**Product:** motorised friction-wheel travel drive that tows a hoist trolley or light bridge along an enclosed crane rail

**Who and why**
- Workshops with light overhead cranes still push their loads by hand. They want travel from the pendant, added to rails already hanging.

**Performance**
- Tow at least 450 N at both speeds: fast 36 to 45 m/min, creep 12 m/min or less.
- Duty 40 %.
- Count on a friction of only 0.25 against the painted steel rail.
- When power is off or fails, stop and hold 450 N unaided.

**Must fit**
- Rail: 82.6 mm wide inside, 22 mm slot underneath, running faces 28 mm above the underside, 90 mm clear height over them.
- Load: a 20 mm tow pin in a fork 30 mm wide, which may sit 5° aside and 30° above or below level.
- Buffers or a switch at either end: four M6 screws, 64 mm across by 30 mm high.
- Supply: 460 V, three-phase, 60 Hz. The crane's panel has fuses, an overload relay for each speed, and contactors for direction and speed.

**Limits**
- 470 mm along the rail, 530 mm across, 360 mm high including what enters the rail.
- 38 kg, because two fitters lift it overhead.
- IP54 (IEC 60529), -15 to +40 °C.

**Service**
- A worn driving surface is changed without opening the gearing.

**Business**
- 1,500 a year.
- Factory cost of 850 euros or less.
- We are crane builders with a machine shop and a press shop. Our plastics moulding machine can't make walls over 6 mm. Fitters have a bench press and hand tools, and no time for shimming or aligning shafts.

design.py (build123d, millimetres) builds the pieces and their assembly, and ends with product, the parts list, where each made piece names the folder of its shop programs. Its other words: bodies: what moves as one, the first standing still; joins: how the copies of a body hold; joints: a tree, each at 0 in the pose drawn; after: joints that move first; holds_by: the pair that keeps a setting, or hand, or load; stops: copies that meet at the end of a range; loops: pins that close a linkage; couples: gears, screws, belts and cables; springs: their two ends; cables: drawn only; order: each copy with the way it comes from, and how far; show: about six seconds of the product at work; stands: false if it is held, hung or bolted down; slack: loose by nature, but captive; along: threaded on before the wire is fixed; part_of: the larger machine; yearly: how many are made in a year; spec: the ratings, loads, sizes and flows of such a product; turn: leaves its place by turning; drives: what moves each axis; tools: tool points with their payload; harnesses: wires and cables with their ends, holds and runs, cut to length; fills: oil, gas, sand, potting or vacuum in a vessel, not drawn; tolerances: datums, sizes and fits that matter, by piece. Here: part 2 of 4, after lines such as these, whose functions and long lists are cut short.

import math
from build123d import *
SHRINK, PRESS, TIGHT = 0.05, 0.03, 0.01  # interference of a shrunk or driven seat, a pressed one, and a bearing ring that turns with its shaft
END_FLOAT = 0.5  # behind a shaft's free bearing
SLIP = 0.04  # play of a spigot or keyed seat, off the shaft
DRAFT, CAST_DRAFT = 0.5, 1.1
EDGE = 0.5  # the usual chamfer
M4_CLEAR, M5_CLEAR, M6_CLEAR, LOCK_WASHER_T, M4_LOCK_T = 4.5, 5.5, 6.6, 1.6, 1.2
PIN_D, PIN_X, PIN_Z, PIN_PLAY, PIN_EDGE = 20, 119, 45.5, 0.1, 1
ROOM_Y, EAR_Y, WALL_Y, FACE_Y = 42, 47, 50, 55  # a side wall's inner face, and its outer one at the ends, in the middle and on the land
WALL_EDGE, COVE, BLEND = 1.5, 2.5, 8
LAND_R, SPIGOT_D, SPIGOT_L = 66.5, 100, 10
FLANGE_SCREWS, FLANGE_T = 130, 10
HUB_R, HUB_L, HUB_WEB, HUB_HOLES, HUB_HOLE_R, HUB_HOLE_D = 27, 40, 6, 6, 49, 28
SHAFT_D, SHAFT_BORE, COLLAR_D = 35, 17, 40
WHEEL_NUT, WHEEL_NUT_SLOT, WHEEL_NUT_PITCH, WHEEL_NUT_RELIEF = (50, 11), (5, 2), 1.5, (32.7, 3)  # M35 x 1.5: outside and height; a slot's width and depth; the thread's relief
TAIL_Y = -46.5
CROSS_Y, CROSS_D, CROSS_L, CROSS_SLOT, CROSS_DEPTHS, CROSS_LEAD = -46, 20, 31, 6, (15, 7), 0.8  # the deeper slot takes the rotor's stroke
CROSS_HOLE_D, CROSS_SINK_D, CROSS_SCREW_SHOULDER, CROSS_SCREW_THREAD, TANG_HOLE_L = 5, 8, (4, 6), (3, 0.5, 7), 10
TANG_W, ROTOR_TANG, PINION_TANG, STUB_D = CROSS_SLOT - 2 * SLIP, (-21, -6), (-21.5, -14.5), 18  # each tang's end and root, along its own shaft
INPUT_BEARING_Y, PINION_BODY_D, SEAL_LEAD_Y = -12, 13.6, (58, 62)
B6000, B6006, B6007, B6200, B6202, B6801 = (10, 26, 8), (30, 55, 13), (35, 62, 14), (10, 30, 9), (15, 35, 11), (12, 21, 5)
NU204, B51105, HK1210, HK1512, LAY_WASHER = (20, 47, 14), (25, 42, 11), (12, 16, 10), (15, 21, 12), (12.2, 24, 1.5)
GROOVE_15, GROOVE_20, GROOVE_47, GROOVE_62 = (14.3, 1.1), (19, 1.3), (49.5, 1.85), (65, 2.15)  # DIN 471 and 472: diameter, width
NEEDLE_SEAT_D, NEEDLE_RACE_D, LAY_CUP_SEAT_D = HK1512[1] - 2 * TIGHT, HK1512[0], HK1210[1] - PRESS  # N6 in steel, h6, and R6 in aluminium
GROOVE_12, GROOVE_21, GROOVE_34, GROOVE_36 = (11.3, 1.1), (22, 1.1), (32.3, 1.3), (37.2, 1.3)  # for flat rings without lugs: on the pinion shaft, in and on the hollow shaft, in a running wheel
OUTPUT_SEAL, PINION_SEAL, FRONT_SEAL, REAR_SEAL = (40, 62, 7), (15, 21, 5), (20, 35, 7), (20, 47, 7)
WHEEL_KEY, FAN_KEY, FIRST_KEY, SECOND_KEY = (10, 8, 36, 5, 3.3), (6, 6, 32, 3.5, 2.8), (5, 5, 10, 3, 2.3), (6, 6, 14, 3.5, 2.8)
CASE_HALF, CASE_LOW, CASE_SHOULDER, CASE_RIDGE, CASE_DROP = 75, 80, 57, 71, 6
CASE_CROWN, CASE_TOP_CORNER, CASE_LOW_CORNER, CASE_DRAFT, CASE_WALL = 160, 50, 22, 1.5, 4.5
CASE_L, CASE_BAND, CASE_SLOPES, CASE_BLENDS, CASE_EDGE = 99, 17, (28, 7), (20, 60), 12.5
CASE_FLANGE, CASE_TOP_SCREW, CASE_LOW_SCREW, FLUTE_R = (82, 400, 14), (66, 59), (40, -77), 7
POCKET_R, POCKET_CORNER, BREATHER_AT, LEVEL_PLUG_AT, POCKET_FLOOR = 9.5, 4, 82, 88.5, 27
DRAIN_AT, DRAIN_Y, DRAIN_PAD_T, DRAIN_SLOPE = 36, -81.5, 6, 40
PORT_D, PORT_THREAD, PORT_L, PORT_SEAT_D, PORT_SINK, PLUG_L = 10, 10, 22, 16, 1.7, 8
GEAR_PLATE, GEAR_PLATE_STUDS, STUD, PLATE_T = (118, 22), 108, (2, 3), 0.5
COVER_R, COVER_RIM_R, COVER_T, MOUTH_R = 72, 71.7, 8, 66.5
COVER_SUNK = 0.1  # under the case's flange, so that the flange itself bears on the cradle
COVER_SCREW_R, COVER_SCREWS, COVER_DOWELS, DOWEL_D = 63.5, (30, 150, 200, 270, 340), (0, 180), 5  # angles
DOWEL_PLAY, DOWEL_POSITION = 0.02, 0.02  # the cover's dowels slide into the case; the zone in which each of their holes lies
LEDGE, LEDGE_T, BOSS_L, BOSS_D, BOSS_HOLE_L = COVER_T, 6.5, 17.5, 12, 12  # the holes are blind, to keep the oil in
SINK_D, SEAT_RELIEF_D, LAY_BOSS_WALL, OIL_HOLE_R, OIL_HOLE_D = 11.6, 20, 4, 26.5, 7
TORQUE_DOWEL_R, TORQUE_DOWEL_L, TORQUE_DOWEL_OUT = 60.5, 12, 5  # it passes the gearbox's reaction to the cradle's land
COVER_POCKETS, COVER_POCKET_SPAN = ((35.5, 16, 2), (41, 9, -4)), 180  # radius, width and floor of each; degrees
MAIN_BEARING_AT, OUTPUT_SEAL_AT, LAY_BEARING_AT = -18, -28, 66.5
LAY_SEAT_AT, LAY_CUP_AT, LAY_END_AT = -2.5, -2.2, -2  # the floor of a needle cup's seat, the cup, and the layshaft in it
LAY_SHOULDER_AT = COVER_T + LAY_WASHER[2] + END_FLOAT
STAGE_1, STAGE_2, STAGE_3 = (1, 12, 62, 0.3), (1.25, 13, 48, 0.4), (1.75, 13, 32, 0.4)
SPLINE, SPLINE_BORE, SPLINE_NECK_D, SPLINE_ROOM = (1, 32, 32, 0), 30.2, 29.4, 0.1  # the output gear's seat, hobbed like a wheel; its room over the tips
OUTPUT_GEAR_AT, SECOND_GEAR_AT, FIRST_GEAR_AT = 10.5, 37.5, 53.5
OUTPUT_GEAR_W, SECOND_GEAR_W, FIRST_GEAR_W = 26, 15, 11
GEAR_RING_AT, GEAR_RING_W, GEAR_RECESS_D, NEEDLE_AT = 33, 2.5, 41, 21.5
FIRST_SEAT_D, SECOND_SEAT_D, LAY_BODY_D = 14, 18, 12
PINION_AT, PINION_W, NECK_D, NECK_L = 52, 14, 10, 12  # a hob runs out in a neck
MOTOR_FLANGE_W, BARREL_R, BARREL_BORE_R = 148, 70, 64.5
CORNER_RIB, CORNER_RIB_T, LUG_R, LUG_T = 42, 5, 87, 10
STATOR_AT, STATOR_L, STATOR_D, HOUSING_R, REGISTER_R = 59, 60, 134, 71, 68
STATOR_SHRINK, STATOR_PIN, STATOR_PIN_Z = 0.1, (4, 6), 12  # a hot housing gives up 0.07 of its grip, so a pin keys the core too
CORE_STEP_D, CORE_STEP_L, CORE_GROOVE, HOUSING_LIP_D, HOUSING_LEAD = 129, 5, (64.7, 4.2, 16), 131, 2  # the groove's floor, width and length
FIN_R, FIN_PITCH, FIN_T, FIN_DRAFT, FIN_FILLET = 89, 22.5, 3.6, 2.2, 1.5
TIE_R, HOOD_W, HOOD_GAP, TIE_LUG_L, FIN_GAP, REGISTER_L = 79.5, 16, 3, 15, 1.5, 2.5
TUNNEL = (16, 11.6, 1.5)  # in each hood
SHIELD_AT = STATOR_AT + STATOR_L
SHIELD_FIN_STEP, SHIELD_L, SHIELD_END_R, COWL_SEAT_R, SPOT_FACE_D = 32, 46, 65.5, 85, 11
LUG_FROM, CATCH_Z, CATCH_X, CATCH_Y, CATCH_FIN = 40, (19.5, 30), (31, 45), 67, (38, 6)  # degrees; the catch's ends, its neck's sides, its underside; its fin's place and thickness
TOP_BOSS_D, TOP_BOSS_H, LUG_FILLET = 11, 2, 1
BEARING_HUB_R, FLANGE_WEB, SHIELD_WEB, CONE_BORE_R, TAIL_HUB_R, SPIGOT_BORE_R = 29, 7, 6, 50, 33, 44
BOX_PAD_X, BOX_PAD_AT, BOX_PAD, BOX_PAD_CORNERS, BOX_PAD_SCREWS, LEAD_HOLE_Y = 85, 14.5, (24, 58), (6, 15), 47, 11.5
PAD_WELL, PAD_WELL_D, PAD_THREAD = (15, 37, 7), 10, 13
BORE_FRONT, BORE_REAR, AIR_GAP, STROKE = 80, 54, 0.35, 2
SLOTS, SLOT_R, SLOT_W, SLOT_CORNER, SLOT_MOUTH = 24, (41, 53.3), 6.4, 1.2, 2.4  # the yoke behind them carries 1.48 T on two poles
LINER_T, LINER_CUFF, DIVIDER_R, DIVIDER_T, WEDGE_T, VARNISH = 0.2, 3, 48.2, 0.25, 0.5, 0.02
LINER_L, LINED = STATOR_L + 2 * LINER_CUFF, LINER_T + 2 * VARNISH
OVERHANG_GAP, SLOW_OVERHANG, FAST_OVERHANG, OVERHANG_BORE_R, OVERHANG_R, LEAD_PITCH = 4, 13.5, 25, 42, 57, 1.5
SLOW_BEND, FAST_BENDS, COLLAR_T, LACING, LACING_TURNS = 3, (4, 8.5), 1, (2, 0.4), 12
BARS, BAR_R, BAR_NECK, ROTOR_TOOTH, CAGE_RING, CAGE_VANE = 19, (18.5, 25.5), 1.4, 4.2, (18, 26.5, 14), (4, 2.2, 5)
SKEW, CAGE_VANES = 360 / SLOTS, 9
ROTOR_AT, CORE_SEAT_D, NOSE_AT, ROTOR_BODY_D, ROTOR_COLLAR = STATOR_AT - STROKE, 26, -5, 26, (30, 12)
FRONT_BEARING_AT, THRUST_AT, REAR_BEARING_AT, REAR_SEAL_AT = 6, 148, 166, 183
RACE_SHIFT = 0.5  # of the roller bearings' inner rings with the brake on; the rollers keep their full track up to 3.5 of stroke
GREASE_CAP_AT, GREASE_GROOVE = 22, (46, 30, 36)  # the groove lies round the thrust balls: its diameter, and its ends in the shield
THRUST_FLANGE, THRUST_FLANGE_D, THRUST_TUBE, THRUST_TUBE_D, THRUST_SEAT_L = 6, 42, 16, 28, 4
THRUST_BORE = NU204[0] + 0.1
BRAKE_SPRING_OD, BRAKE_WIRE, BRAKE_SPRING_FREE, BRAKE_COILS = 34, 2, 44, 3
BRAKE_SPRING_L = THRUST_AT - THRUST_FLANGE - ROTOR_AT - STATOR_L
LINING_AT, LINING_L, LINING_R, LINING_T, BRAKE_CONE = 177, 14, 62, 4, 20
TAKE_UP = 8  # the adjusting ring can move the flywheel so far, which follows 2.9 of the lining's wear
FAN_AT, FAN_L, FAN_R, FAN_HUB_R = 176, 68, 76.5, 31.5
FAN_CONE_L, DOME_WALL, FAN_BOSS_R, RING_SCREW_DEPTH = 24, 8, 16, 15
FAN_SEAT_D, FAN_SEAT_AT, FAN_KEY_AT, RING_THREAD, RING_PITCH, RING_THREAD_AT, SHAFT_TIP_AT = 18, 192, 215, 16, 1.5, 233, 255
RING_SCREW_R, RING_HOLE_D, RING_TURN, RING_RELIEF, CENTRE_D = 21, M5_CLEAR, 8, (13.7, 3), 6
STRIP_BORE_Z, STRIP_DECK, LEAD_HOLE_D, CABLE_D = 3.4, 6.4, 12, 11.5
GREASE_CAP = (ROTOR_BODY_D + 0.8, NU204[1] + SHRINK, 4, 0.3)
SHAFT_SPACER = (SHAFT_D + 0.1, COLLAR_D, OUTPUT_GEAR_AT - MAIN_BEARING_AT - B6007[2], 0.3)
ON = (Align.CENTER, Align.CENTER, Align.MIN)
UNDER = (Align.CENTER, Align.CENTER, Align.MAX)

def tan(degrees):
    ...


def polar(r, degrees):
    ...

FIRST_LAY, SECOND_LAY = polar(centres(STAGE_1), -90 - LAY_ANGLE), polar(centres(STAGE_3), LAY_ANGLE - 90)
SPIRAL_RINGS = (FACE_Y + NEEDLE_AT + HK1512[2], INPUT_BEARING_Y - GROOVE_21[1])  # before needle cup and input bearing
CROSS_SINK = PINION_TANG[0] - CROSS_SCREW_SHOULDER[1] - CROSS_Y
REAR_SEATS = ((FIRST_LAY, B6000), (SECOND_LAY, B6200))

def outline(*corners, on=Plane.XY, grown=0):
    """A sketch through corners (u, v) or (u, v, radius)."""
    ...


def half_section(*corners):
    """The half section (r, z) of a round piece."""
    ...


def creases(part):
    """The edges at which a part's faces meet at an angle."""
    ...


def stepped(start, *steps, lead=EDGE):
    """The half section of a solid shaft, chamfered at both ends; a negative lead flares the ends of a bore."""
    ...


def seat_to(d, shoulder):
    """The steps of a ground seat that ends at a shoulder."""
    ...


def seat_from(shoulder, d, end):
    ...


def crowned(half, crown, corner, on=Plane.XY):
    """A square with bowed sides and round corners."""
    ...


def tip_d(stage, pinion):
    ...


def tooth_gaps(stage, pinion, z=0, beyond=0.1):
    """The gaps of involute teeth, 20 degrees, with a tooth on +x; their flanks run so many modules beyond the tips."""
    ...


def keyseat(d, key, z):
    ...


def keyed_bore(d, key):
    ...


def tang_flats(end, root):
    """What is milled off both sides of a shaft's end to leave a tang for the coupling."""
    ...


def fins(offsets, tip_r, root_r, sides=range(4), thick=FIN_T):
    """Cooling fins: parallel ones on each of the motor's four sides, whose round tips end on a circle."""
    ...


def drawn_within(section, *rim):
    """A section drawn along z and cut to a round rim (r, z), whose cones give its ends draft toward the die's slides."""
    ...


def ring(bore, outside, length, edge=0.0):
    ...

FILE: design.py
def hollow_shaft_steps():
    """The outside and the bore; z counts from the middle of the tyre toward the gearbox."""
    w, (relief, relief_w), tips, (root, width) = HUB_L / 2, WHEEL_NUT_RELIEF, tip_d(SPLINE, False), GROOVE_34
    tail, bearing, gear, groove = TAIL_Y + B6006[2], FACE_Y + MAIN_BEARING_AT, FACE_Y + OUTPUT_GEAR_AT, FACE_Y + GEAR_RING_AT
    return ((TAIL_Y, *seat_to(B6006[0] + TIGHT, tail), (SHAFT_D - 2, tail + 1, SHAFT_D), (SHAFT_D, -w - relief_w / 2), (relief, relief_w / 2 - w), *seat_to(SHAFT_D - SLIP / 2, w),
             (COLLAR_D, bearing - 2), (COLLAR_D, bearing, COLLAR_D - 1.4), *seat_from(bearing, B6007[0] + TIGHT, gear - NECK_L), (SPLINE_NECK_D, gear),
             (tips, groove), (root, groove + width), (tips, gear + OUTPUT_GEAR_W)),
            (TAIL_Y, (B6801[1], INPUT_BEARING_Y + B6801[2]), (SHAFT_BORE, FACE_Y + NEEDLE_AT - PINION_SEAL[2]), (NEEDLE_SEAT_D, gear + OUTPUT_GEAR_W)))


def make_hollow_shaft():
    """Carries the drive wheel, and in its bore the pinion shaft and the coupling"""
    outside, bore = hollow_shaft_steps()
    with BuildPart() as shaft:
        revolve(stepped(*outside), Axis.Z)
        revolve(stepped(*bore, lead=-EDGE), Axis.Z, mode=Mode.SUBTRACT)
        with Locations(*[(0, 0, z) for z in SPIRAL_RINGS]):
            Cylinder(GROOVE_21[0] / 2, GROOVE_21[1], align=ON, mode=Mode.SUBTRACT)
        extrude(keyseat(SHAFT_D, WHEEL_KEY, 0), amount=WHEEL_KEY[1], mode=Mode.SUBTRACT)
        extrude(tooth_gaps(SPLINE, False, FACE_Y + OUTPUT_GEAR_AT), amount=OUTPUT_GEAR_W, mode=Mode.SUBTRACT)
    return shaft.part


# ---------------------------------------------------------------- gearbox: z outward from the flange face, y up


def case_screws():
    return [(side * x, y) for x, y in (CASE_TOP_SCREW, CASE_LOW_SCREW) for side in (-1, 1)]


def case_body(wall):
    """The gear case's outside, or with a wall the room in it: round above, square below, its end falling away from a level band."""
    half, low, end, far = CASE_HALF - wall, CASE_LOW - wall, CASE_L - wall, 90
    side = [(half, -low, CASE_LOW_CORNER - wall), (half, CASE_SHOULDER - 0.8 * wall, CASE_TOP_CORNER - wall)]
    above, below = (end - (far - CASE_BAND + wall * tan(slope / 2)) * tan(slope) for slope in CASE_SLOPES)
    with BuildPart() as body:
        extrude(outline(*side, (0, CASE_RIDGE - wall, CASE_CROWN - wall), *[(-x, y, r) for x, y, r in side[::-1]]), amount=CASE_L + 5, taper=CASE_DRAFT)
        extrude(outline((-far, 0), (far, 0), (far, above), (CASE_BAND - wall * tan(CASE_SLOPES[0] / 2), end, CASE_BLENDS[0] - wall), (-CASE_BAND, end, CASE_BLENDS[1]), (-far, below),
                        on=Plane.YZ.shift_origin((0, -CASE_DROP, 0))), amount=far, both=True, mode=Mode.INTERSECT)
        fillet([e for e in body.edges() if e.bounding_box().min.Z > 1 and not (abs(e.center().X) < 1 and abs(e.center().Y) < 2 * CASE_BAND)], CASE_EDGE - wall)
        with BuildSketch():  # flutes for the lower screws
            with Locations(*[(x, y - 5) for x, y in case_screws()[2:]]):
                SlotCenterToCenter(10, 2 * (FLUTE_R + wall), rotation=90)
        extrude(amount=CASE_L, taper=-1, mode=Mode.SUBTRACT)
        fillet([e for e in body.edges(Select.NEW) if e.center().Z > 1], COVE + EDGE)
    return body.part


def port(way):
    """The floor of the upper (1) or lower (-1) pocket, for breather and level plug."""
    return Plane((0, way * POCKET_FLOOR - CASE_DROP, BREATHER_AT if way > 0 else LEVEL_PLUG_AT), x_dir=(-way, 0, 0), z_dir=(0, way, 0))


def drain_port():
    """The drain plug's seat, under the case"""
    return Plane((0, DRAIN_Y, DRAIN_AT), x_dir=(1, 0, 0), z_dir=(0, -1, 0))


def cast_face(seat, wall=0):
    """The drafted face in which a port's seat is sunk, or with a wall the face behind it."""
    return Plane(seat.offset(PORT_SINK - 2 * wall).location * Rot(-CASE_DRAFT, 0, 0))


def pockets(wall):
    """Open to the case's end."""
    r, corner, far = POCKET_R + wall, POCKET_CORNER + wall, 25
    with BuildPart() as hollow:
        for way in (1, -1):
            extrude(outline((-r - 1, far), (-r, -r, corner), (r, -r, corner), (r + 1, far), on=cast_face(port(way), wall)), amount=CASE_HALF)
        fillet([e for e in hollow.edges() if abs(e.center().Y + CASE_DROP) < POCKET_FLOOR + CASE_WALL], 1.2 + wall / 2)
    return hollow.part


def on_cover(*angles):
    """Places on the screws' circle about the cover's middle, which lies under the axis."""
    return [(x, y - CASE_DROP) for x, y in (polar(COVER_SCREW_R, angle) for angle in angles)]


def cover_bosses(z):
    """The bosses for the cover's screws and dowels, which run out to the wall"""
    with BuildSketch(Plane((0, -CASE_DROP, z))) as bosses:
        for angle in (*COVER_SCREWS, *COVER_DOWELS):
            SlotCenterPoint(polar(CASE_HALF, angle), polar(COVER_SCREW_R, angle), BOSS_D)
    return bosses.sketch


def case_mouth():
    """The opening under the cover"""
    with BuildSketch() as mouth:
        with Locations((0, -CASE_DROP)):
            Circle(MOUTH_R)
        add(cover_bosses(0), mode=Mode.SUBTRACT)
    return mouth.sketch


def case_outside():
    r = POCKET_R
    with BuildPart() as case:
        add(case_body(0))
        extrude(outline((-r - 1, -DRAIN_AT), (-r, r, r - 1), (r, r, r - 1), (r + 1, -DRAIN_AT), on=cast_face(drain_port())), amount=-DRAIN_PAD_T, taper=-DRAIN_SLOPE)
        split(bisect_by=Plane.XY.offset(FLANGE_T / 2))
        fillet([e for e in creases(case.part) if FLANGE_T < e.center().Z < 2 * DRAIN_AT and abs(e.center().X) < 2 * r], COVE)
        with BuildPart() as flange:
            extrude(crowned(*CASE_FLANGE, on=Plane((0, -CASE_DROP, 0))), amount=FLANGE_T, taper=CASE_DRAFT)
            fillet(flange.edges().group_by(Axis.Z)[-1], WALL_EDGE)
        fillet(case.edges(Select.NEW), WALL_EDGE)
        add(pockets(0), mode=Mode.SUBTRACT)
        fillet(case.edges(Select.NEW), WALL_EDGE)
    return case.part


def case_room():
    """The room for the gears, with a boss for the layshafts' rear bearings"""
    with BuildPart() as room:
        add(case_body(CASE_WALL))
        Box(4 * CASE_HALF, 4 * CASE_HALF, LEDGE + LEDGE_T, align=ON, mode=Mode.SUBTRACT)
        extrude(cover_bosses(LEDGE + LEDGE_T), amount=BOSS_L - LEDGE_T, taper=CASE_DRAFT, mode=Mode.SUBTRACT)
        fillet([e for e in room.edges(Select.NEW) if e.bounding_box().max.Z > LEDGE + LEDGE_T + 1], COVE)
        fillet(room.edges().group_by(Axis.Z)[0], 1.5)
        extrude(case_mouth(), amount=LEDGE + LEDGE_T + COVE)
        add(pockets(CASE_WALL), mode=Mode.SUBTRACT)
        fillet(room.edges(Select.NEW), 2)
        with BuildSketch(Plane.XY.offset(LAY_BEARING_AT)):
            SlotCenterPoint((Vector(FIRST_LAY) + Vector(SECOND_LAY)) / 2, FIRST_LAY, B6200[1] + 2 * LAY_BOSS_WALL)
        extrude(amount=CASE_L, taper=-CASE_DRAFT, mode=Mode.SUBTRACT)
        fillet(room.edges(Select.NEW), COVE)
        with Locations((0, -CASE_DROP, CASE_L)):
            with GridLocations(GEAR_PLATE_STUDS, 0, 2, 1):
                Cone(3, 8, CASE_WALL + 2, align=UNDER, mode=Mode.SUBTRACT)  # under the rating plate's studs
    return room.part


def make_gear_case():
    with BuildPart() as case:
        add(case_outside())
        add(case_room(), mode=Mode.SUBTRACT)
        with Locations((0, -CASE_DROP)):
            Cylinder(COVER_R, LEDGE, align=ON, mode=Mode.SUBTRACT)
        for place, (_, outside, width) in REAR_SEATS:
            with Locations((*place, LAY_BEARING_AT - 1)):
                Cylinder(outside / 2, width + 1, align=ON, mode=Mode.SUBTRACT)
                Cylinder(SEAT_RELIEF_D / 2, width + 2, align=ON, mode=Mode.SUBTRACT)
        with Locations(*on_cover(*COVER_SCREWS)):
            Cylinder(2.5, LEDGE + BOSS_HOLE_L, align=ON, mode=Mode.SUBTRACT)  # M5
        with Locations(*on_cover(*COVER_DOWELS)):
            Cylinder((DOWEL_D + DOWEL_PLAY) / 2, LEDGE + BOSS_HOLE_L, align=ON, mode=Mode.SUBTRACT)
        with Locations(*case_screws()):
            Cylinder(M6_CLEAR / 2, FLANGE_T, align=ON, mode=Mode.SUBTRACT)
        with Locations(port(1), port(-1), drain_port()):
            Cylinder(PORT_SEAT_D / 2, 3, align=ON, mode=Mode.SUBTRACT)
            Cylinder(PORT_D / 2, PORT_THREAD, align=UNDER, mode=Mode.SUBTRACT)  # M10 x 1
            Cylinder(PORT_D / 2 - 0.5, PORT_L, align=UNDER, mode=Mode.SUBTRACT)
        with Locations((0, -CASE_DROP, CASE_L)):
            with GridLocations(GEAR_PLATE_STUDS, 0, 2, 1):
                Cylinder(STUD[0] / 2, STUD[1], align=UNDER, mode=Mode.SUBTRACT)
    return case.part


def cover_profiles():
    """The cover's outside and its bore, from the nose inward"""
    bore, spigot, shoulder = B6007[1] / 2, (SPIGOT_D - SLIP) / 2, MAIN_BEARING_AT + B6007[2]
    outside = [(37, OUTPUT_SEAL_AT), (38, OUTPUT_SEAL_AT + 1), (38, -SPIGOT_L, 3), (spigot - 1, -SPIGOT_L), (spigot, 1 - SPIGOT_L), (spigot, COVER_SUNK)]
    return outside, [(bore + 0.4, OUTPUT_SEAL_AT), (bore, OUTPUT_SEAL_AT + 1), (bore, shoulder), (28, shoulder), (28, shoulder + 1), (21, shoulder + 1), (21, COVER_T)]


def cover_pocket(above=0.0):
    """Two hollows over the spigot even out the wall"""
    with BuildPart() as pocket:
        for r, width, floor in COVER_POCKETS:
            with BuildPart() as hollow:
                with BuildSketch(Plane.XY.offset(floor)):
                    with BuildLine(mode=Mode.PRIVATE):
                        path = CenterArc((0, 0), r, 90 - COVER_POCKET_SPAN / 2, COVER_POCKET_SPAN)
                    SlotArc(path, width)
                extrude(amount=COVER_T + above - floor, dir=(0, 0, 1), taper=-3)
                fillet(hollow.edges().group_by(Axis.Z)[0], 2)
    return pocket.part


def make_gear_cover():
    """Carries the main bearing and the layshafts' needle cups. It lies in the case on two dowels, metal to metal, with anaerobic flange sealant"""
    outside, bore = cover_profiles()
    with BuildPart() as cover:
        with Locations((0, -CASE_DROP, COVER_SUNK)):
            Cylinder(COVER_RIM_R, COVER_T - COVER_SUNK, align=ON)
        revolve(half_section((0, OUTPUT_SEAL_AT), *outside, (0, COVER_SUNK)), Axis.Z)
        revolve(half_section((0, OUTPUT_SEAL_AT), *bore, (0, COVER_T)), Axis.Z, mode=Mode.SUBTRACT)
        add(cover_pocket(), mode=Mode.SUBTRACT)
        with Locations((0, 0, MAIN_BEARING_AT)):
            Cylinder(GROOVE_62[0] / 2, GROOVE_62[1], align=UNDER, mode=Mode.SUBTRACT)
        with Locations((*FIRST_LAY, COVER_T), (*SECOND_LAY, COVER_T)):
            Hole(LAY_CUP_SEAT_D / 2, COVER_T - LAY_SEAT_AT)
        with Locations(*[Location((*p, COVER_SUNK), (180, 0, 0)) for p in on_cover(*COVER_SCREWS)]):
            CounterSinkHole(M5_CLEAR / 2, SINK_D / 2, counter_sink_angle=90)
        with Locations(*on_cover(*COVER_DOWELS), (0, TORQUE_DOWEL_R)):
            Hole(DOWEL_D / 2 - TIGHT)
        with PolarLocations(OIL_HOLE_R, 2, 90):
            Hole(OIL_HOLE_D / 2)  # the upper one leads splash from the pocket to the main bearing, the lower one leads it back under the oil's level
    return cover.part


def make_shaft_spacer():
    return ring(*SHAFT_SPACER)


def spline_bore():
    """The broached hole that slides on the hollow shaft's spline"""
    with BuildSketch() as bore:
        Circle(tip_d(SPLINE, True) / 2 + SPLINE_ROOM)
        add(tooth_gaps(SPLINE, True, beyond=2 * SPLINE_ROOM), mode=Mode.SUBTRACT)
        Circle(SPLINE_BORE / 2)
    return bore.sketch


def gear_recess():
    return [(GEAR_RECESS_D / 2, OUTPUT_GEAR_W), (GEAR_RECESS_D / 2, GEAR_RING_AT - OUTPUT_GEAR_AT, 0.8)]


def make_output_gear():
    """It goes on and off by hand, and a ring in its recess keeps it there"""
    with BuildPart() as gear:
        add(ring(SPLINE_BORE, tip_d(STAGE_3, False), OUTPUT_GEAR_W, EDGE))
        revolve(half_section((0, OUTPUT_GEAR_W), *gear_recess(), (0, GEAR_RING_AT - OUTPUT_GEAR_AT)), Axis.Z, mode=Mode.SUBTRACT)
        extrude(spline_bore(), amount=OUTPUT_GEAR_W, mode=Mode.SUBTRACT)
        extrude(tooth_gaps(STAGE_3, False), amount=OUTPUT_GEAR_W, mode=Mode.SUBTRACT)
    return gear.part


def keyed_gear(stage, bore, key, width):
    """Pressed cold onto its layshaft: the fit alone holds over twice the peak torque, and the key backs it"""
    with BuildPart() as gear:
        add(ring(bore, tip_d(stage, False), width, EDGE))
        extrude(keyed_bore(bore, key), amount=width, mode=Mode.SUBTRACT)
        extrude(tooth_gaps(stage, False), amount=width, mode=Mode.SUBTRACT)
    return gear.part


def make_first_gear():
    return keyed_gear(STAGE_1, FIRST_SEAT_D, FIRST_KEY, FIRST_GEAR_W)


def make_second_gear():
    return keyed_gear(STAGE_2, SECOND_SEAT_D, SECOND_KEY, SECOND_GEAR_W)


def first_layshaft_steps():
    seat = FIRST_SEAT_D + 2 * TIGHT
    return (LAY_END_AT, *seat_to(HK1210[0], LAY_SHOULDER_AT), (FIRST_SEAT_D, SECOND_GEAR_AT), (tip_d(STAGE_2, True), FIRST_GEAR_AT),
            *seat_from(FIRST_GEAR_AT, seat, FIRST_GEAR_AT + FIRST_GEAR_W), (seat, LAY_BEARING_AT, seat - 1), *seat_from(LAY_BEARING_AT, B6000[0] + TIGHT, LAY_BEARING_AT + B6000[2]))


def make_first_layshaft():
    with BuildPart() as shaft:
        revolve(stepped(*first_layshaft_steps()), Axis.Z)
        extrude(tooth_gaps(STAGE_2, True), amount=FIRST_GEAR_AT, mode=Mode.SUBTRACT)
        extrude(keyseat(FIRST_SEAT_D, FIRST_KEY, FIRST_GEAR_AT + FIRST_GEAR_W / 2), amount=FIRST_KEY[1], mode=Mode.SUBTRACT)
    return shaft.part


def second_layshaft_steps():
    seat, end = SECOND_SEAT_D + PRESS, SECOND_GEAR_AT + SECOND_GEAR_W
    return (LAY_END_AT, *seat_to(HK1210[0], LAY_SHOULDER_AT), (SECOND_SEAT_D, OUTPUT_GEAR_AT), (tip_d(STAGE_3, True), SECOND_GEAR_AT), *seat_from(SECOND_GEAR_AT, seat, end - EDGE),
            (seat, end, seat - EDGE), (LAY_BODY_D, LAY_BEARING_AT), *seat_from(LAY_BEARING_AT, B6200[0] + TIGHT, LAY_BEARING_AT + B6200[2]))


def make_second_layshaft():
    """At the peak torque its needle cup carries 2.9 kN of 6.4, and its ball bearing 1.6 of 2.4"""
    with BuildPart() as shaft:
        revolve(stepped(*second_layshaft_steps()), Axis.Z)
        extrude(tooth_gaps(STAGE_3, True), amount=SECOND_GEAR_AT, mode=Mode.SUBTRACT)
        extrude(keyseat(SECOND_SEAT_D, SECOND_KEY, SECOND_GEAR_AT + SECOND_GEAR_W / 2), amount=SECOND_KEY[1], mode=Mode.SUBTRACT)
    return shaft.part


def pinion_shaft_steps():
    """z counts from the middle of the tyre toward the gearbox."""
    pinion, journal, (root, width), (cone, race) = FACE_Y + PINION_AT, B6801[0] + TIGHT, GROOVE_12, SEAL_LEAD_Y
    return (PINION_TANG[0], (journal, INPUT_BEARING_Y - width), (root, INPUT_BEARING_Y), *seat_to(journal, INPUT_BEARING_Y + B6801[2]), (PINION_BODY_D, cone),
            (PINION_BODY_D, race, NEEDLE_RACE_D), (NEEDLE_RACE_D, pinion - NECK_L - 3), (NEEDLE_RACE_D, pinion - NECK_L, NEEDLE_RACE_D - 2),
            (NECK_D, pinion), (tip_d(STAGE_1, True), pinion + PINION_W))


def make_pinion_shaft():
    """It stays in the gearbox, on two bearings of its own. It goes in tail first, so that only a smooth cone and the race meet needles and seal"""
    steps = pinion_shaft_steps()
    with BuildPart() as shaft:
        revolve(stepped(*steps), Axis.Z)
        extrude(tooth_gaps(STAGE_1, True, steps[-1][1]), amount=-PINION_W, mode=Mode.SUBTRACT)
        add(tang_flats(*PINION_TANG), mode=Mode.SUBTRACT)
        with Locations((0, 0, PINION_TANG[0])):
            Cylinder(CROSS_SCREW_THREAD[0] / 2, TANG_HOLE_L, align=ON, mode=Mode.SUBTRACT)  # M3
    return shaft.part


def make_coupling_cross():
    """Floats between the tangs of rotor and pinion shaft, and takes up 0.5 of offset between them.
    A shoulder screw in the pinion shaft, which turns with it, holds it back as the rotor lifts"""
    half = CROSS_SLOT / 2
    with BuildPart() as cross:
        revolve(stepped(0, (CROSS_D, CROSS_L)), Axis.Z)
        for plane, face, way, depth in zip((Plane.XZ, Plane.YZ), (0, CROSS_L), (1, -1), CROSS_DEPTHS):
            side = [(half + CROSS_LEAD, face), (half, face + way * CROSS_LEAD), (half, face + way * depth)]
            extrude(outline(*side, *[(-u, z) for u, z in side[::-1]], on=plane), amount=CROSS_D, both=True, mode=Mode.SUBTRACT)
        with Locations(Plane.YX):
            CounterBoreHole(CROSS_HOLE_D / 2, CROSS_SINK_D / 2, CROSS_SINK)
    return cross.part


def make_gearbox_plate():
    with BuildPart() as plate:
        with BuildSketch():
            RectangleRounded(*GEAR_PLATE, 2)
            with GridLocations(GEAR_PLATE_STUDS, 0, 2, 1):
                Circle(1.1, mode=Mode.SUBTRACT)
        extrude(amount=PLATE_T)
    return plate.part


# ---------------------------------------------------------------- motor: z toward the fan, y up


def flange_profiles():
    """The flange's turned faces: spigot, register, and its bore from the wheel's side and from the rotor's"""
    spigot, register, tail, seal, seat = (SPIGOT_D - SLIP) / 2, REGISTER_R - SLIP / 2, B6006[1] / 2, (FRONT_SEAL[1] - PRESS) / 2, NU204[1] / 2
    floor, end, hub = END_FLOAT - FACE_Y - TAIL_Y, STATOR_AT + REGISTER_L, FRONT_BEARING_AT + NU204[2] + 6
    nose = floor - B6006[2] - 1
    return ([(spigot - 1, -SPIGOT_L), (spigot, 1 - SPIGOT_L), (spigot, 0)],
            [(register - EDGE, end), (register, end - EDGE), (register, STATOR_AT)],
            [(tail + EDGE, nose), (tail, nose + 1), (tail, floor), (23, floor), (23, NOSE_AT), (seal + EDGE, NOSE_AT), (seal, NOSE_AT + EDGE)],
            [(seat + EDGE, hub), (seat, hub - 1), (seat, FRONT_BEARING_AT), (20, FRONT_BEARING_AT), (20, FRONT_BEARING_AT - 1), (seal, FRONT_BEARING_AT - 1)])


def flange_hollow(corner):
    """The barrel shows between the flange's corners, and in a pocket at each, which two ribs and a lug frame."""
    inner, outer, far = CORNER_RIB - CORNER_RIB_T / 2, CORNER_RIB + CORNER_RIB_T / 2, 50
    with BuildPart() as hollow:
        with BuildSketch(Plane((outer + far / 2 if corner else 0, outer + far / 2, FLANGE_T))):
            Rectangle(far if corner else 2 * inner - 1, far)
        extrude(amount=STATOR_AT - FLANGE_T - LUG_T if corner else STATOR_AT, taper=0 if corner else -CAST_DRAFT)
        Cone(BARREL_R + STATOR_AT * tan(CAST_DRAFT), BARREL_R - STATOR_AT * tan(CAST_DRAFT), 2 * STATOR_AT, align=ON, mode=Mode.SUBTRACT)
        fillet(hollow.edges(), 2.5)
    return hollow.part


def flange_body(stock=0.0):
    """The motor flange without its bore and holes; stock lengthens barrel and lugs."""
    spigot, register, ((_, nose), *_), ((_, hub), *_) = flange_profiles()
    end = register[0][1]
    with BuildPart() as flange:
        with BuildSketch(Plane.XY.offset(FLANGE_T / 2)) as section:
            Circle(LUG_R + 1)
            Rectangle(MOTOR_FLANGE_W - 2.2, MOTOR_FLANGE_W - 2.2, mode=Mode.INTERSECT)
            fillet(section.vertices(), BLEND)
        extrude(amount=STATOR_AT - FLANGE_T / 2 + stock, taper=CAST_DRAFT)
        for hollow in (flange_hollow(False), flange_hollow(True)):
            with PolarLocations(0, 4):
                add(hollow, mode=Mode.SUBTRACT)
        fillet([e for e in creases(flange.part) if FLANGE_T - 1 < e.center().Z < STATOR_AT - 1], WALL_EDGE)
        with BuildPart() as plate:
            with BuildSketch():
                RectangleRounded(MOTOR_FLANGE_W, MOTOR_FLANGE_W, 8)
            extrude(amount=FLANGE_T, taper=CAST_DRAFT)
            fillet(plate.edges().group_by(Axis.Z)[-1], 0.8)
        # spigot, bearing hubs and the room for the winding
        revolve(half_section((0, nose), (TAIL_HUB_R, nose), (TAIL_HUB_R + 1, -1, 3), (SPIGOT_BORE_R - 1, -1, 3), (SPIGOT_BORE_R, -SPIGOT_L),
                             *spigot, *register[::-1], (0, end)), Axis.Z)
        revolve(half_section((0, hub), (BEARING_HUB_R, hub, 1.5), (BEARING_HUB_R + 1, FLANGE_WEB, 4), (BARREL_BORE_R, FLANGE_WEB, 4),
                             (BARREL_BORE_R + 1.1, end), (0, end)), Axis.Z, mode=Mode.SUBTRACT)
    return flange.part


def make_motor_flange():
    _, _, front, back = flange_profiles()
    with BuildPart() as flange:
        add(flange_body())
        revolve(half_section((0, front[0][1]), *front, *back[::-1], (0, back[0][1])), Axis.Z, mode=Mode.SUBTRACT)
        with Locations((0, 0, FRONT_BEARING_AT + NU204[2])):
            Cylinder(GROOVE_47[0] / 2, GROOVE_47[1], align=ON, mode=Mode.SUBTRACT)
        with GridLocations(FLANGE_SCREWS, FLANGE_SCREWS, 2, 2):
            Cylinder(M6_CLEAR / 2, FLANGE_T, align=ON, mode=Mode.SUBTRACT)
        with Locations((0, 0, STATOR_AT)):
            with PolarLocations(TIE_R, 4, 45):
                Cylinder(3, LUG_T, align=UNDER, mode=Mode.SUBTRACT)  # M6
    return flange.part


def make_grease_cap():
    """Pressed into the flange's hub, it shuts the front bearing's grease room with a gap seal on the shaft"""
    return ring(*GREASE_CAP)

def housing_body():
    """The stator housing without its bore: a finned barrel with a hood over each tie screw."""
    ribs = fins([k * FIN_PITCH for k in range(-2, 3)], FIN_R, HOUSING_R - 4)
    with BuildSketch() as section:
        Circle(HOUSING_R)
        add(ribs)
        fillet([v for v in section.vertices() if math.hypot(v.X, v.Y) < HOUSING_R + 1], FIN_FILLET)
    end = [(HOUSING_R - 1, EDGE), (FIN_R + 1, FIN_GAP + EDGE, 3)]
    with BuildPart() as housing:
        Cylinder(HOUSING_R, STATOR_L, align=ON)
        add(drawn_within(section.sketch, *end, *[(r, STATOR_L - z, *corner) for r, z, *corner in end[::-1]]))
        with BuildSketch(Plane.XY.offset(HOOD_GAP)) as hoods:
            Circle(HOUSING_R - 1)
            add(fins([-2 * FIN_PITCH, 2 * FIN_PITCH], FIN_R, HOUSING_R - 4))
            Circle(TIE_R, mode=Mode.INTERSECT)
            with PolarLocations(0, 2, 45, 180):
                RectangleRounded(2 * LUG_R + 2, HOOD_W, 2)
            fillet([v for v in hoods.vertices() if HOUSING_R < math.hypot(v.X, v.Y) < TIE_R - 1], EDGE)
        extrude(amount=STATOR_L - 2 * HOOD_GAP)
        with BuildSketch(Plane.XY, Plane.YX.offset(-STATOR_L)):
            with PolarLocations(HOUSING_R - 1.5 + TUNNEL[0] / 2, 4, 45):
                RectangleRounded(*TUNNEL)
        extrude(amount=STATOR_L / 2, taper=CAST_DRAFT, mode=Mode.SUBTRACT)
    return housing.part


def stator_pin_mouth():
    """Under the housing, between two fins and behind a tooth of the core"""
    x, y = polar(HOUSING_R, 180 / SLOTS - 90)
    return Plane((x, y, STATOR_PIN_Z), x_dir=(0, 0, 1), z_dir=(x, y, 0))


def housing_profiles():
    """The bore from the flange's side and from the shield's. The core goes in over a lead-in and stops on a lip, which sets the air gap and takes the cone's pull"""
    recess, seat, lip = REGISTER_L + EDGE, STATOR_D / 2, HOUSING_LIP_D / 2
    mouth = STATOR_L - recess
    return ([(REGISTER_R, 0), (REGISTER_R, recess), (lip, recess)],
            [(REGISTER_R, STATOR_L), (REGISTER_R, mouth), (seat + EDGE, mouth), (seat, mouth - HOUSING_LEAD), (seat, CORE_STEP_L), (lip, CORE_STEP_L)])


def make_stator_housing():
    front, back = housing_profiles()
    with BuildPart() as housing:
        add(housing_body())
        revolve(half_section((0, 0), *front, *back[::-1], (0, STATOR_L)), Axis.Z, mode=Mode.SUBTRACT)
        with Locations(stator_pin_mouth()):
            Hole(STATOR_PIN[0] / 2, STATOR_PIN[1])
    return housing.part


def shield_profiles():
    """The shield's turned faces: register, the lining's cone, and its bore from the rotor's side and from the fan's"""
    register, seat, washer = REGISTER_R - SLIP / 2, NU204[1] / 2, B51105[1] / 2 + 0.25  # the thrust washer floats
    floor, bearing, lining = THRUST_AT + B51105[2] - SHIELD_AT, REAR_BEARING_AT - SHIELD_AT, LINING_AT - SHIELD_AT
    cone, end, hub = LINING_R - LINING_T, lining + LINING_L, THRUST_AT - THRUST_FLANGE - SHIELD_AT
    return ([(register - EDGE, -REGISTER_L), (register, EDGE - REGISTER_L), (register, 0), (HOUSING_R - 1, 0), (HOUSING_R - 1, FIN_GAP, EDGE)],
            [(cone - LINING_L * tan(BRAKE_CONE), end), (cone, lining), (cone + EDGE, lining), (LINING_R - 1, SHIELD_L + 3)],
            [(washer + EDGE, hub), (washer, hub + 1), (washer, floor), (15, floor)],
            [(seat + EDGE, end), (seat, end - 1), (seat, bearing), (20, bearing), (20, bearing - 1.5), (15, bearing - 1.5)])


def box_pad(way):
    """The face of the pad that carries the terminal box (-1), or of the spare one (1)."""
    return Plane((way * BOX_PAD_X, 0, BOX_PAD_AT), x_dir=(0, 0, -way), z_dir=(way, 0, 0))


def pad_outline(on=Plane.XY, grown=0):
    """The box's pad, which is rounder on the fan's side (+x)."""
    (x, y), (small, large) = (size / 2 for size in BOX_PAD), BOX_PAD_CORNERS
    return outline((-x, -y, small), (x, -y, large), (x, y, large), (-x, y, small), on=on, grown=grown)


def shield_corner():
    """A lug for a tie screw, which runs on into a catch for the cowl's hook."""
    (step, end), (near, far), seat, root = CATCH_Z, CATCH_X, TIE_LUG_L + 2, BARREL_BORE_R - 2
    section = outline(polar(root, LUG_FROM), (*polar(LUG_R - 1.5, LUG_FROM), 5), polar(FIN_R + 2, 57), (near, FIN_R + 1), (near - 1.5, root - BLEND))
    with BuildPart() as corner:
        add(drawn_within(section, (LUG_R - 1, -BLEND / 2), (LUG_R - 1, step, FIN_FILLET), (FIN_R - EDGE, step + EDGE, EDGE), (FIN_R - 1, end, 1), (root - 3, end + 1.5)))
        with BuildPart(mode=Mode.SUBTRACT) as room:  # for the screw's head
            extrude(outline((0, seat), (CATCH_Y, seat), (CATCH_Y, SHIELD_L), (0, SHIELD_L), on=Plane.YZ.offset(far)), amount=far, taper=-FIN_DRAFT)
            fillet(creases(room.part), 2)
    return corner.part


def shield_body():
    """The brake shield without its bore and holes."""
    register, cone, ((_, hub), *_), _ = shield_profiles()
    end, web, root, pad = cone[0][1], REAR_BEARING_AT - SHIELD_AT, cone[1][0], box_pad(-1)
    with BuildPart() as shield:
        revolve(half_section((0, -BLEND), (HOUSING_R + 0.2, -BLEND), (HOUSING_R - 0.5, SHIELD_FIN_STEP - 2, 25), (SHIELD_END_R, SHIELD_L), (0, SHIELD_L)), Axis.Z)
        with BuildSketch(Plane.XY.offset(-BLEND)):
            add(fins([-FIN_PITCH, 0, FIN_PITCH], FIN_R, root))
            add(fins([-2 * FIN_PITCH, 2 * FIN_PITCH], FIN_R, root, sides=(0, 2)))
            add(fins([-CATCH_FIN[0], CATCH_FIN[0]], COWL_SEAT_R - 2, root, sides=(1, 3), thick=CATCH_FIN[1]))
        extrude(amount=SHIELD_L + BLEND)
        fillet([e for e in shield.edges(Select.NEW) if e.bounding_box().size.Z > 1], FIN_FILLET)
        with BuildPart():  # a pad for the terminal box on either side
            extrude(pad_outline(pad.offset(BLEND), -BLEND * tan(FIN_DRAFT)), amount=root - BOX_PAD_X - BLEND, taper=-FIN_DRAFT)
            mirror(about=Plane.YZ)
        fillet(shield.edges(Select.NEW), FIN_FILLET - 0.1)
        with BuildPart():
            add(shield_corner())
            mirror(about=Plane.YZ)
            mirror(about=Plane.XZ)
        fillet(shield.edges(Select.NEW), LUG_FILLET)
        with BuildPart() as boss:
            with Locations(Plane((FIN_PITCH / 2, HOUSING_R + TOP_BOSS_H, BOX_PAD_AT), z_dir=(0, 1, 0))):
                Cone(TOP_BOSS_D / 2 + EDGE, TOP_BOSS_D / 2, 3 * TOP_BOSS_H, align=UNDER)
            fillet(boss.edges().sort_by(Axis.Y)[-1], EDGE)
        fillet(shield.edges(Select.NEW), LUG_FILLET)
        split(bisect_by=Plane.XY.offset(FIN_GAP))
        # the fins step down to seat a cowl
        revolve(half_section((FIN_R + 1, SHIELD_FIN_STEP - 1), (COWL_SEAT_R, SHIELD_FIN_STEP + 1), (COWL_SEAT_R, SHIELD_L - 1.5, 2), (root, SHIELD_L), (FIN_R + 1, SHIELD_L + 1)),
                Axis.Z, mode=Mode.SUBTRACT)
        revolve(half_section((0, -REGISTER_L), *register, (HOUSING_R - 0.2, FIN_GAP), (SHIELD_END_R - 0.5, SHIELD_L - 1), *cone[::-1], (0, end)), Axis.Z)
        with Locations(pad, box_pad(1)):  # the fins behind a pad are level with it
            Box(2 * SHIELD_L, BOX_PAD[1] + 2, BLEND + 1, align=ON, mode=Mode.SUBTRACT)
        with BuildPart(mode=Mode.SUBTRACT) as well:
            with BuildSketch(pad):
                RectangleRounded(*PAD_WELL)
            extrude(amount=-PAD_WELL_D, taper=FIN_DRAFT)
            fillet(well.edges().group_by(Axis.X)[-1], FIN_FILLET)
            mirror(about=Plane.YZ)
        # the room for the winding, and the hollow in the brake cone
        floor = web - SHIELD_WEB
        revolve(half_section((0, -REGISTER_L), (BARREL_BORE_R + 1.1, -REGISTER_L), (BARREL_BORE_R, SHIELD_FIN_STEP - 3, 12), (root - 1, floor, 5), (BEARING_HUB_R, floor, 3),
                             (BEARING_HUB_R - 1, hub), (0, hub)), Axis.Z, mode=Mode.SUBTRACT)
        revolve(half_section((BEARING_HUB_R + 1, end), (BEARING_HUB_R + 2, web, 3), (CONE_BORE_R - 1, web, 3), (CONE_BORE_R, end)), Axis.Z, mode=Mode.SUBTRACT)
    return shield.part


def make_brake_shield():
    _, _, front, back = shield_profiles()
    with BuildPart() as shield:
        add(shield_body())
        revolve(half_section((0, front[0][1]), *front, *back[::-1], (0, back[0][1])), Axis.Z, mode=Mode.SUBTRACT)
        with Locations((0, 0, REAR_BEARING_AT + NU204[2] - SHIELD_AT)):
            Cylinder(GROOVE_47[0] / 2, GROOVE_47[1], align=ON, mode=Mode.SUBTRACT)
        with Locations((0, 0, GREASE_GROOVE[1])):
            Cylinder(GREASE_GROOVE[0] / 2, GREASE_GROOVE[2] - GREASE_GROOVE[1], align=ON, mode=Mode.SUBTRACT)
        with Locations((0, 0, TIE_LUG_L + 3)):
            with PolarLocations(TIE_R, 4, 45):
                CounterBoreHole(M6_CLEAR / 2, SPOT_FACE_D / 2, 3, TIE_LUG_L + 3)
        with Locations(box_pad(1), box_pad(-1)):
            with GridLocations(0, BOX_PAD_SCREWS, 1, 2):
                Hole(2, PAD_THREAD)  # M4
        with Locations(box_pad(-1)):  # the box's side is drilled for the leads and tapped for the earth screw
            with Locations((0, LEAD_HOLE_Y)):
                Hole(LEAD_HOLE_D / 2, 3 * PAD_WELL_D)
            with Locations((0, -LEAD_HOLE_Y)):
                Hole(2, 3 * PAD_WELL_D)
    return shield.part


def slot_half(r, inset=0.0):
    """Half a slot's width at a radius; the teeth between the slots have parallel flanks."""
    return SLOT_W / 2 + (r - SLOT_R[0]) * tan(180 / SLOTS) - inset


def slot_room(low, inset=0.0, high=None):
    """A stator slot from one radius to another, or to its floor, less an inset from flanks and floor."""
    high, *corner = [high] if high else [SLOT_R[1] - inset, SLOT_CORNER - inset]
    near, far = slot_half(low, inset), slot_half(high, inset)
    return outline((low, -near), (high, -far, *corner), (high, far, *corner), (low, near))


def stator_sheets(stock=0.0):
    floor, width, length = CORE_GROOVE
    with BuildPart() as core:
        Cylinder(CORE_STEP_D / 2, STATOR_L, align=ON)  # its ends clear the registers of flange and shield
        with Locations((0, 0, CORE_STEP_L)):
            Cylinder((STATOR_D + STATOR_SHRINK) / 2 + stock, STATOR_L - CORE_STEP_L - REGISTER_L - EDGE, align=ON)
        with PolarLocations(floor, 1, 180 / SLOTS - 90):  # the groove slides over the housing's pin
            Box(width, width, length, align=(Align.MIN, Align.CENTER, Align.MIN), mode=Mode.SUBTRACT)
        with BuildSketch():
            with PolarLocations(0, SLOTS):
                add(slot_room(SLOT_R[0]))
            with PolarLocations(SLOT_R[0], SLOTS):
                Rectangle(SLOT_R[0] - BORE_REAR / 2 + 1, SLOT_MOUTH, align=(Align.MAX, Align.CENTER))  # a mouth runs from its slot to the bore
        extrude(amount=STATOR_L, mode=Mode.SUBTRACT)
    return core.part


def make_stator_core():
    with BuildPart() as core:
        add(stator_sheets())
        Cone(BORE_FRONT / 2, BORE_REAR / 2, STATOR_L, align=ON, mode=Mode.SUBTRACT)
    return core.part


def make_slot_liner():
    """Folded film between the coils and the iron"""
    with BuildPart() as liner:
        with BuildSketch():
            add(slot_room(SLOT_R[0] + LINER_T, VARNISH))
            add(slot_room(SLOT_R[0], VARNISH + LINER_T), mode=Mode.SUBTRACT)
        extrude(amount=LINER_L / 2, both=True)
    return liner.part


def slot_strip(r, thick):
    with BuildPart() as strip:
        Box(LINER_L, round(2 * slot_half(r, LINED) - 0.05, 1), thick, align=ON)
    return strip.part


def make_slot_divider():
    """Parts the two windings in a slot"""
    return slot_strip(DIVIDER_R, DIVIDER_T)


def make_slot_wedge():
    """Shuts a slot's mouth"""
    return slot_strip(SLOT_R[0], WEDGE_T)


def winding(layer, *overhang):
    """The room that a three-phase winding fills: a layer of every slot, and at each end an overhang (radius, length)"""
    with BuildPart() as coils:
        with BuildSketch(Plane.XY.offset(STATOR_L / 2)):
            with PolarLocations(0, SLOTS):
                add(layer)
        extrude(amount=STATOR_L / 2 + OVERHANG_GAP, both=True)
        for face, way in ((0, -1), (STATOR_L, 1)):
            revolve(half_section(*[(r, face + way * z, *corner) for r, z, *corner in overhang]), Axis.Z)
    return coils.part


def slow_overhang(over):
    """The bore and the end of the slow winding's overhang, or of what lies so far over it."""
    r, z = DIVIDER_R + DIVIDER_T + VARNISH - over, SLOW_OVERHANG + over
    return [(r, OVERHANG_GAP), (r, z, SLOW_BEND + over), (OVERHANG_R, z)]


def fast_overhang(over):
    """The end and the bore of the fast winding's overhang, or of what lies so far over it."""
    r, z = OVERHANG_BORE_R - over, FAST_OVERHANG + over
    return [(OVERHANG_R + over, z, FAST_BENDS[0] + over), (r, z, FAST_BENDS[1] + over), (r, OVERHANG_GAP - over)]


def make_slow_winding():
    return winding(slot_room(DIVIDER_R + DIVIDER_T + VARNISH, LINED), *slow_overhang(0), (OVERHANG_R, OVERHANG_GAP))


def make_overhang_collar():
    """Glass tape between the two windings' ends"""
    with BuildPart() as collar:
        revolve(half_section(*slow_overhang(VARNISH), *slow_overhang(VARNISH + COLLAR_T)[::-1]), Axis.Z)
    return collar.part


def make_fast_winding():
    """Its long ends are flared outward behind those of the slow winding."""
    return winding(slot_room(SLOT_R[0] + WEDGE_T + VARNISH, LINED, DIVIDER_R - 0.15), *slow_overhang(COLLAR_T + 2 * VARNISH), *fast_overhang(0))


def make_lacing():
    """Flat twine that binds both overhangs, with a turn over every other tooth"""
    width, thick = LACING
    with BuildPart() as lacing:
        with BuildPart(mode=Mode.PRIVATE) as turn:
            for over, mode in ((thick, Mode.ADD), (VARNISH, Mode.SUBTRACT)):
                extrude(half_section((OVERHANG_R + over, OVERHANG_GAP - over), *fast_overhang(over)), amount=width / 2, both=True, mode=mode)
        with PolarLocations(0, LACING_TURNS, 180 / SLOTS):
            add(turn.part)
        with Locations((0, 0, FAST_OVERHANG + VARNISH)):
            crest = 2 * (OVERHANG_R - FAST_BENDS[0]) - EDGE
            add(ring(crest - 2 * width, crest, thick - VARNISH))
    return lacing.part


def bar_slots():
    """The rotor's slots: deep bars between parallel teeth, with a neck that is open to the cone, skewed by one stator slot"""
    low, high = BAR_R
    foot, head = (r * tan(180 / BARS) - ROTOR_TOOTH / 2 for r in BAR_R)
    side = [(low, foot, 1), (high, head, 0.8), (high + EDGE, BAR_NECK / 2), (BORE_FRONT / 2 + 1, BAR_NECK / 2)]
    section = outline(*side, *[(x, -y, *r) for x, y, *r in side[::-1]]).face()
    return PolarLocations(0, BARS) * Solid.extrude_linear_with_rotation(section, (0, 0, 0), (0, 0, STATOR_L), SKEW)


def rotor_cone(stock=0.0):
    with BuildPart() as cone:
        Cone(BORE_FRONT / 2 - AIR_GAP + stock, BORE_REAR / 2 - AIR_GAP + stock, STATOR_L, align=ON)
    return cone.part


def rotor_sheets(stock=0.0):
    with BuildPart() as core:
        Cylinder(BORE_FRONT / 2, STATOR_L, align=ON)
        Hole(CORE_SEAT_D / 2 - stock)
        add(bar_slots(), mode=Mode.SUBTRACT)
    return core.part


def make_rotor_core():
    with BuildPart() as core:
        add(rotor_sheets())
        add(rotor_cone(), mode=Mode.INTERSECT)
    return core.part


def cage_rings():
    """The vanes on the rear ring stir the air about the windings"""
    (inner, outer, length), (wide, thick, high) = CAGE_RING, CAGE_VANE
    with BuildPart() as ends:
        for near, far in ((0, -length), (STATOR_L, STATOR_L + length)):
            revolve(half_section((inner, near), (outer, near), (outer - EDGE, far, 1), (inner + EDGE, far, 1)), Axis.Z)
        with BuildSketch(Plane.XY.offset(STATOR_L + length)):
            with PolarLocations((inner + outer) / 2, CAGE_VANES):
                SlotOverall(wide, thick)
        extrude(amount=high, taper=FIN_DRAFT)
        fillet(ends.faces().filter_by(Plane.XY).group_by(Axis.Z)[-2][0].inner_wires().edges(), 0.6)
    return ends.part


def make_rotor_cage():
    """Bars and rings are sized for the alloy's 13.5 MS/m, which gives 6 % slip and a soft start"""
    with BuildPart() as cage:
        add(bar_slots())
        add(rotor_cone(), mode=Mode.INTERSECT)
        add(cage_rings())
    return cage.part


def rotor_shaft_steps():
    """z counts from the motor's flange face, with the brake on."""
    journal, shoulder, rear = NU204[0] + 2 * TIGHT, THRUST_AT - THRUST_FLANGE - THRUST_TUBE - STROKE, REAR_BEARING_AT - RACE_SHIFT
    return (ROTOR_TANG[0], (STUB_D, ROTOR_TANG[1]), (STUB_D, ROTOR_TANG[1] + 2, journal),
            *seat_to(journal, FRONT_BEARING_AT - RACE_SHIFT + NU204[2]), (ROTOR_BODY_D, ROTOR_AT - ROTOR_COLLAR[1]), (ROTOR_COLLAR[0], ROTOR_AT),
            *seat_from(ROTOR_AT, CORE_SEAT_D + SHRINK, shoulder), *seat_from(shoulder, journal, rear - GROOVE_20[1]), (GROOVE_20[0], rear),
            (journal, FAN_SEAT_AT - 2), (journal, FAN_SEAT_AT, journal - 1), *seat_from(FAN_SEAT_AT, FAN_SEAT_D - SLIP / 2, RING_THREAD_AT),
            (RING_RELIEF[0], RING_THREAD_AT + RING_RELIEF[1]), (RING_THREAD, SHAFT_TIP_AT))


def make_rotor_shaft():
    with BuildPart() as shaft:
        revolve(stepped(*rotor_shaft_steps(), lead=PIN_EDGE), Axis.Z)
        add(tang_flats(*ROTOR_TANG), mode=Mode.SUBTRACT)
        with Locations((0, 0, SHAFT_TIP_AT)):
            Cone(0, CENTRE_D / 2, CENTRE_D / 2, align=UNDER, mode=Mode.SUBTRACT)
        extrude(keyseat(FAN_SEAT_D, FAN_KEY, FAN_KEY_AT), amount=FAN_KEY[1], mode=Mode.SUBTRACT)
    return shaft.part


def make_thrust_sleeve():
    """Seats the brake spring on the thrust bearing, and ends the rotor's stroke; its flange shuts the rear grease room with a gap seal in the shield's hub"""
    with BuildPart() as sleeve:
        revolve(stepped(-THRUST_FLANGE - THRUST_TUBE, (THRUST_TUBE_D, -THRUST_FLANGE), (THRUST_FLANGE_D, 0), *seat_from(0, B51105[0] + TIGHT, THRUST_SEAT_L)), Axis.Z)
        Hole(THRUST_BORE / 2)
    return sleeve.part


def make_brake_spring():
    """The room that its coils fill; it presses with 31 N on the brake (90 N m at the wheel) and 35 N when lifted"""
    return ring(BRAKE_SPRING_OD - 2 * BRAKE_WIRE, BRAKE_SPRING_OD, BRAKE_SPRING_L)


def make_brake_lining():
    small = LINING_R - LINING_L * tan(BRAKE_CONE)
    with BuildPart() as lining:
        revolve(half_section((LINING_R - LINING_T, 0), (LINING_R, 0), (small, LINING_L), (small - LINING_T, LINING_L)), Axis.Z)
    return lining.part


def fan_profiles():
    """The brake cone, and the bore from the hub's face"""
    mouth, hub = LINING_R + (LINING_AT - FAN_AT) * tan(BRAKE_CONE), FAN_SEAT_AT + TAKE_UP - FAN_AT
    return [(mouth, 0), (mouth - FAN_CONE_L * tan(BRAKE_CONE), FAN_CONE_L)], [(FAN_SEAT_D / 2 + EDGE, hub), (FAN_SEAT_D / 2, hub + EDGE), (FAN_SEAT_D / 2, FAN_L)]
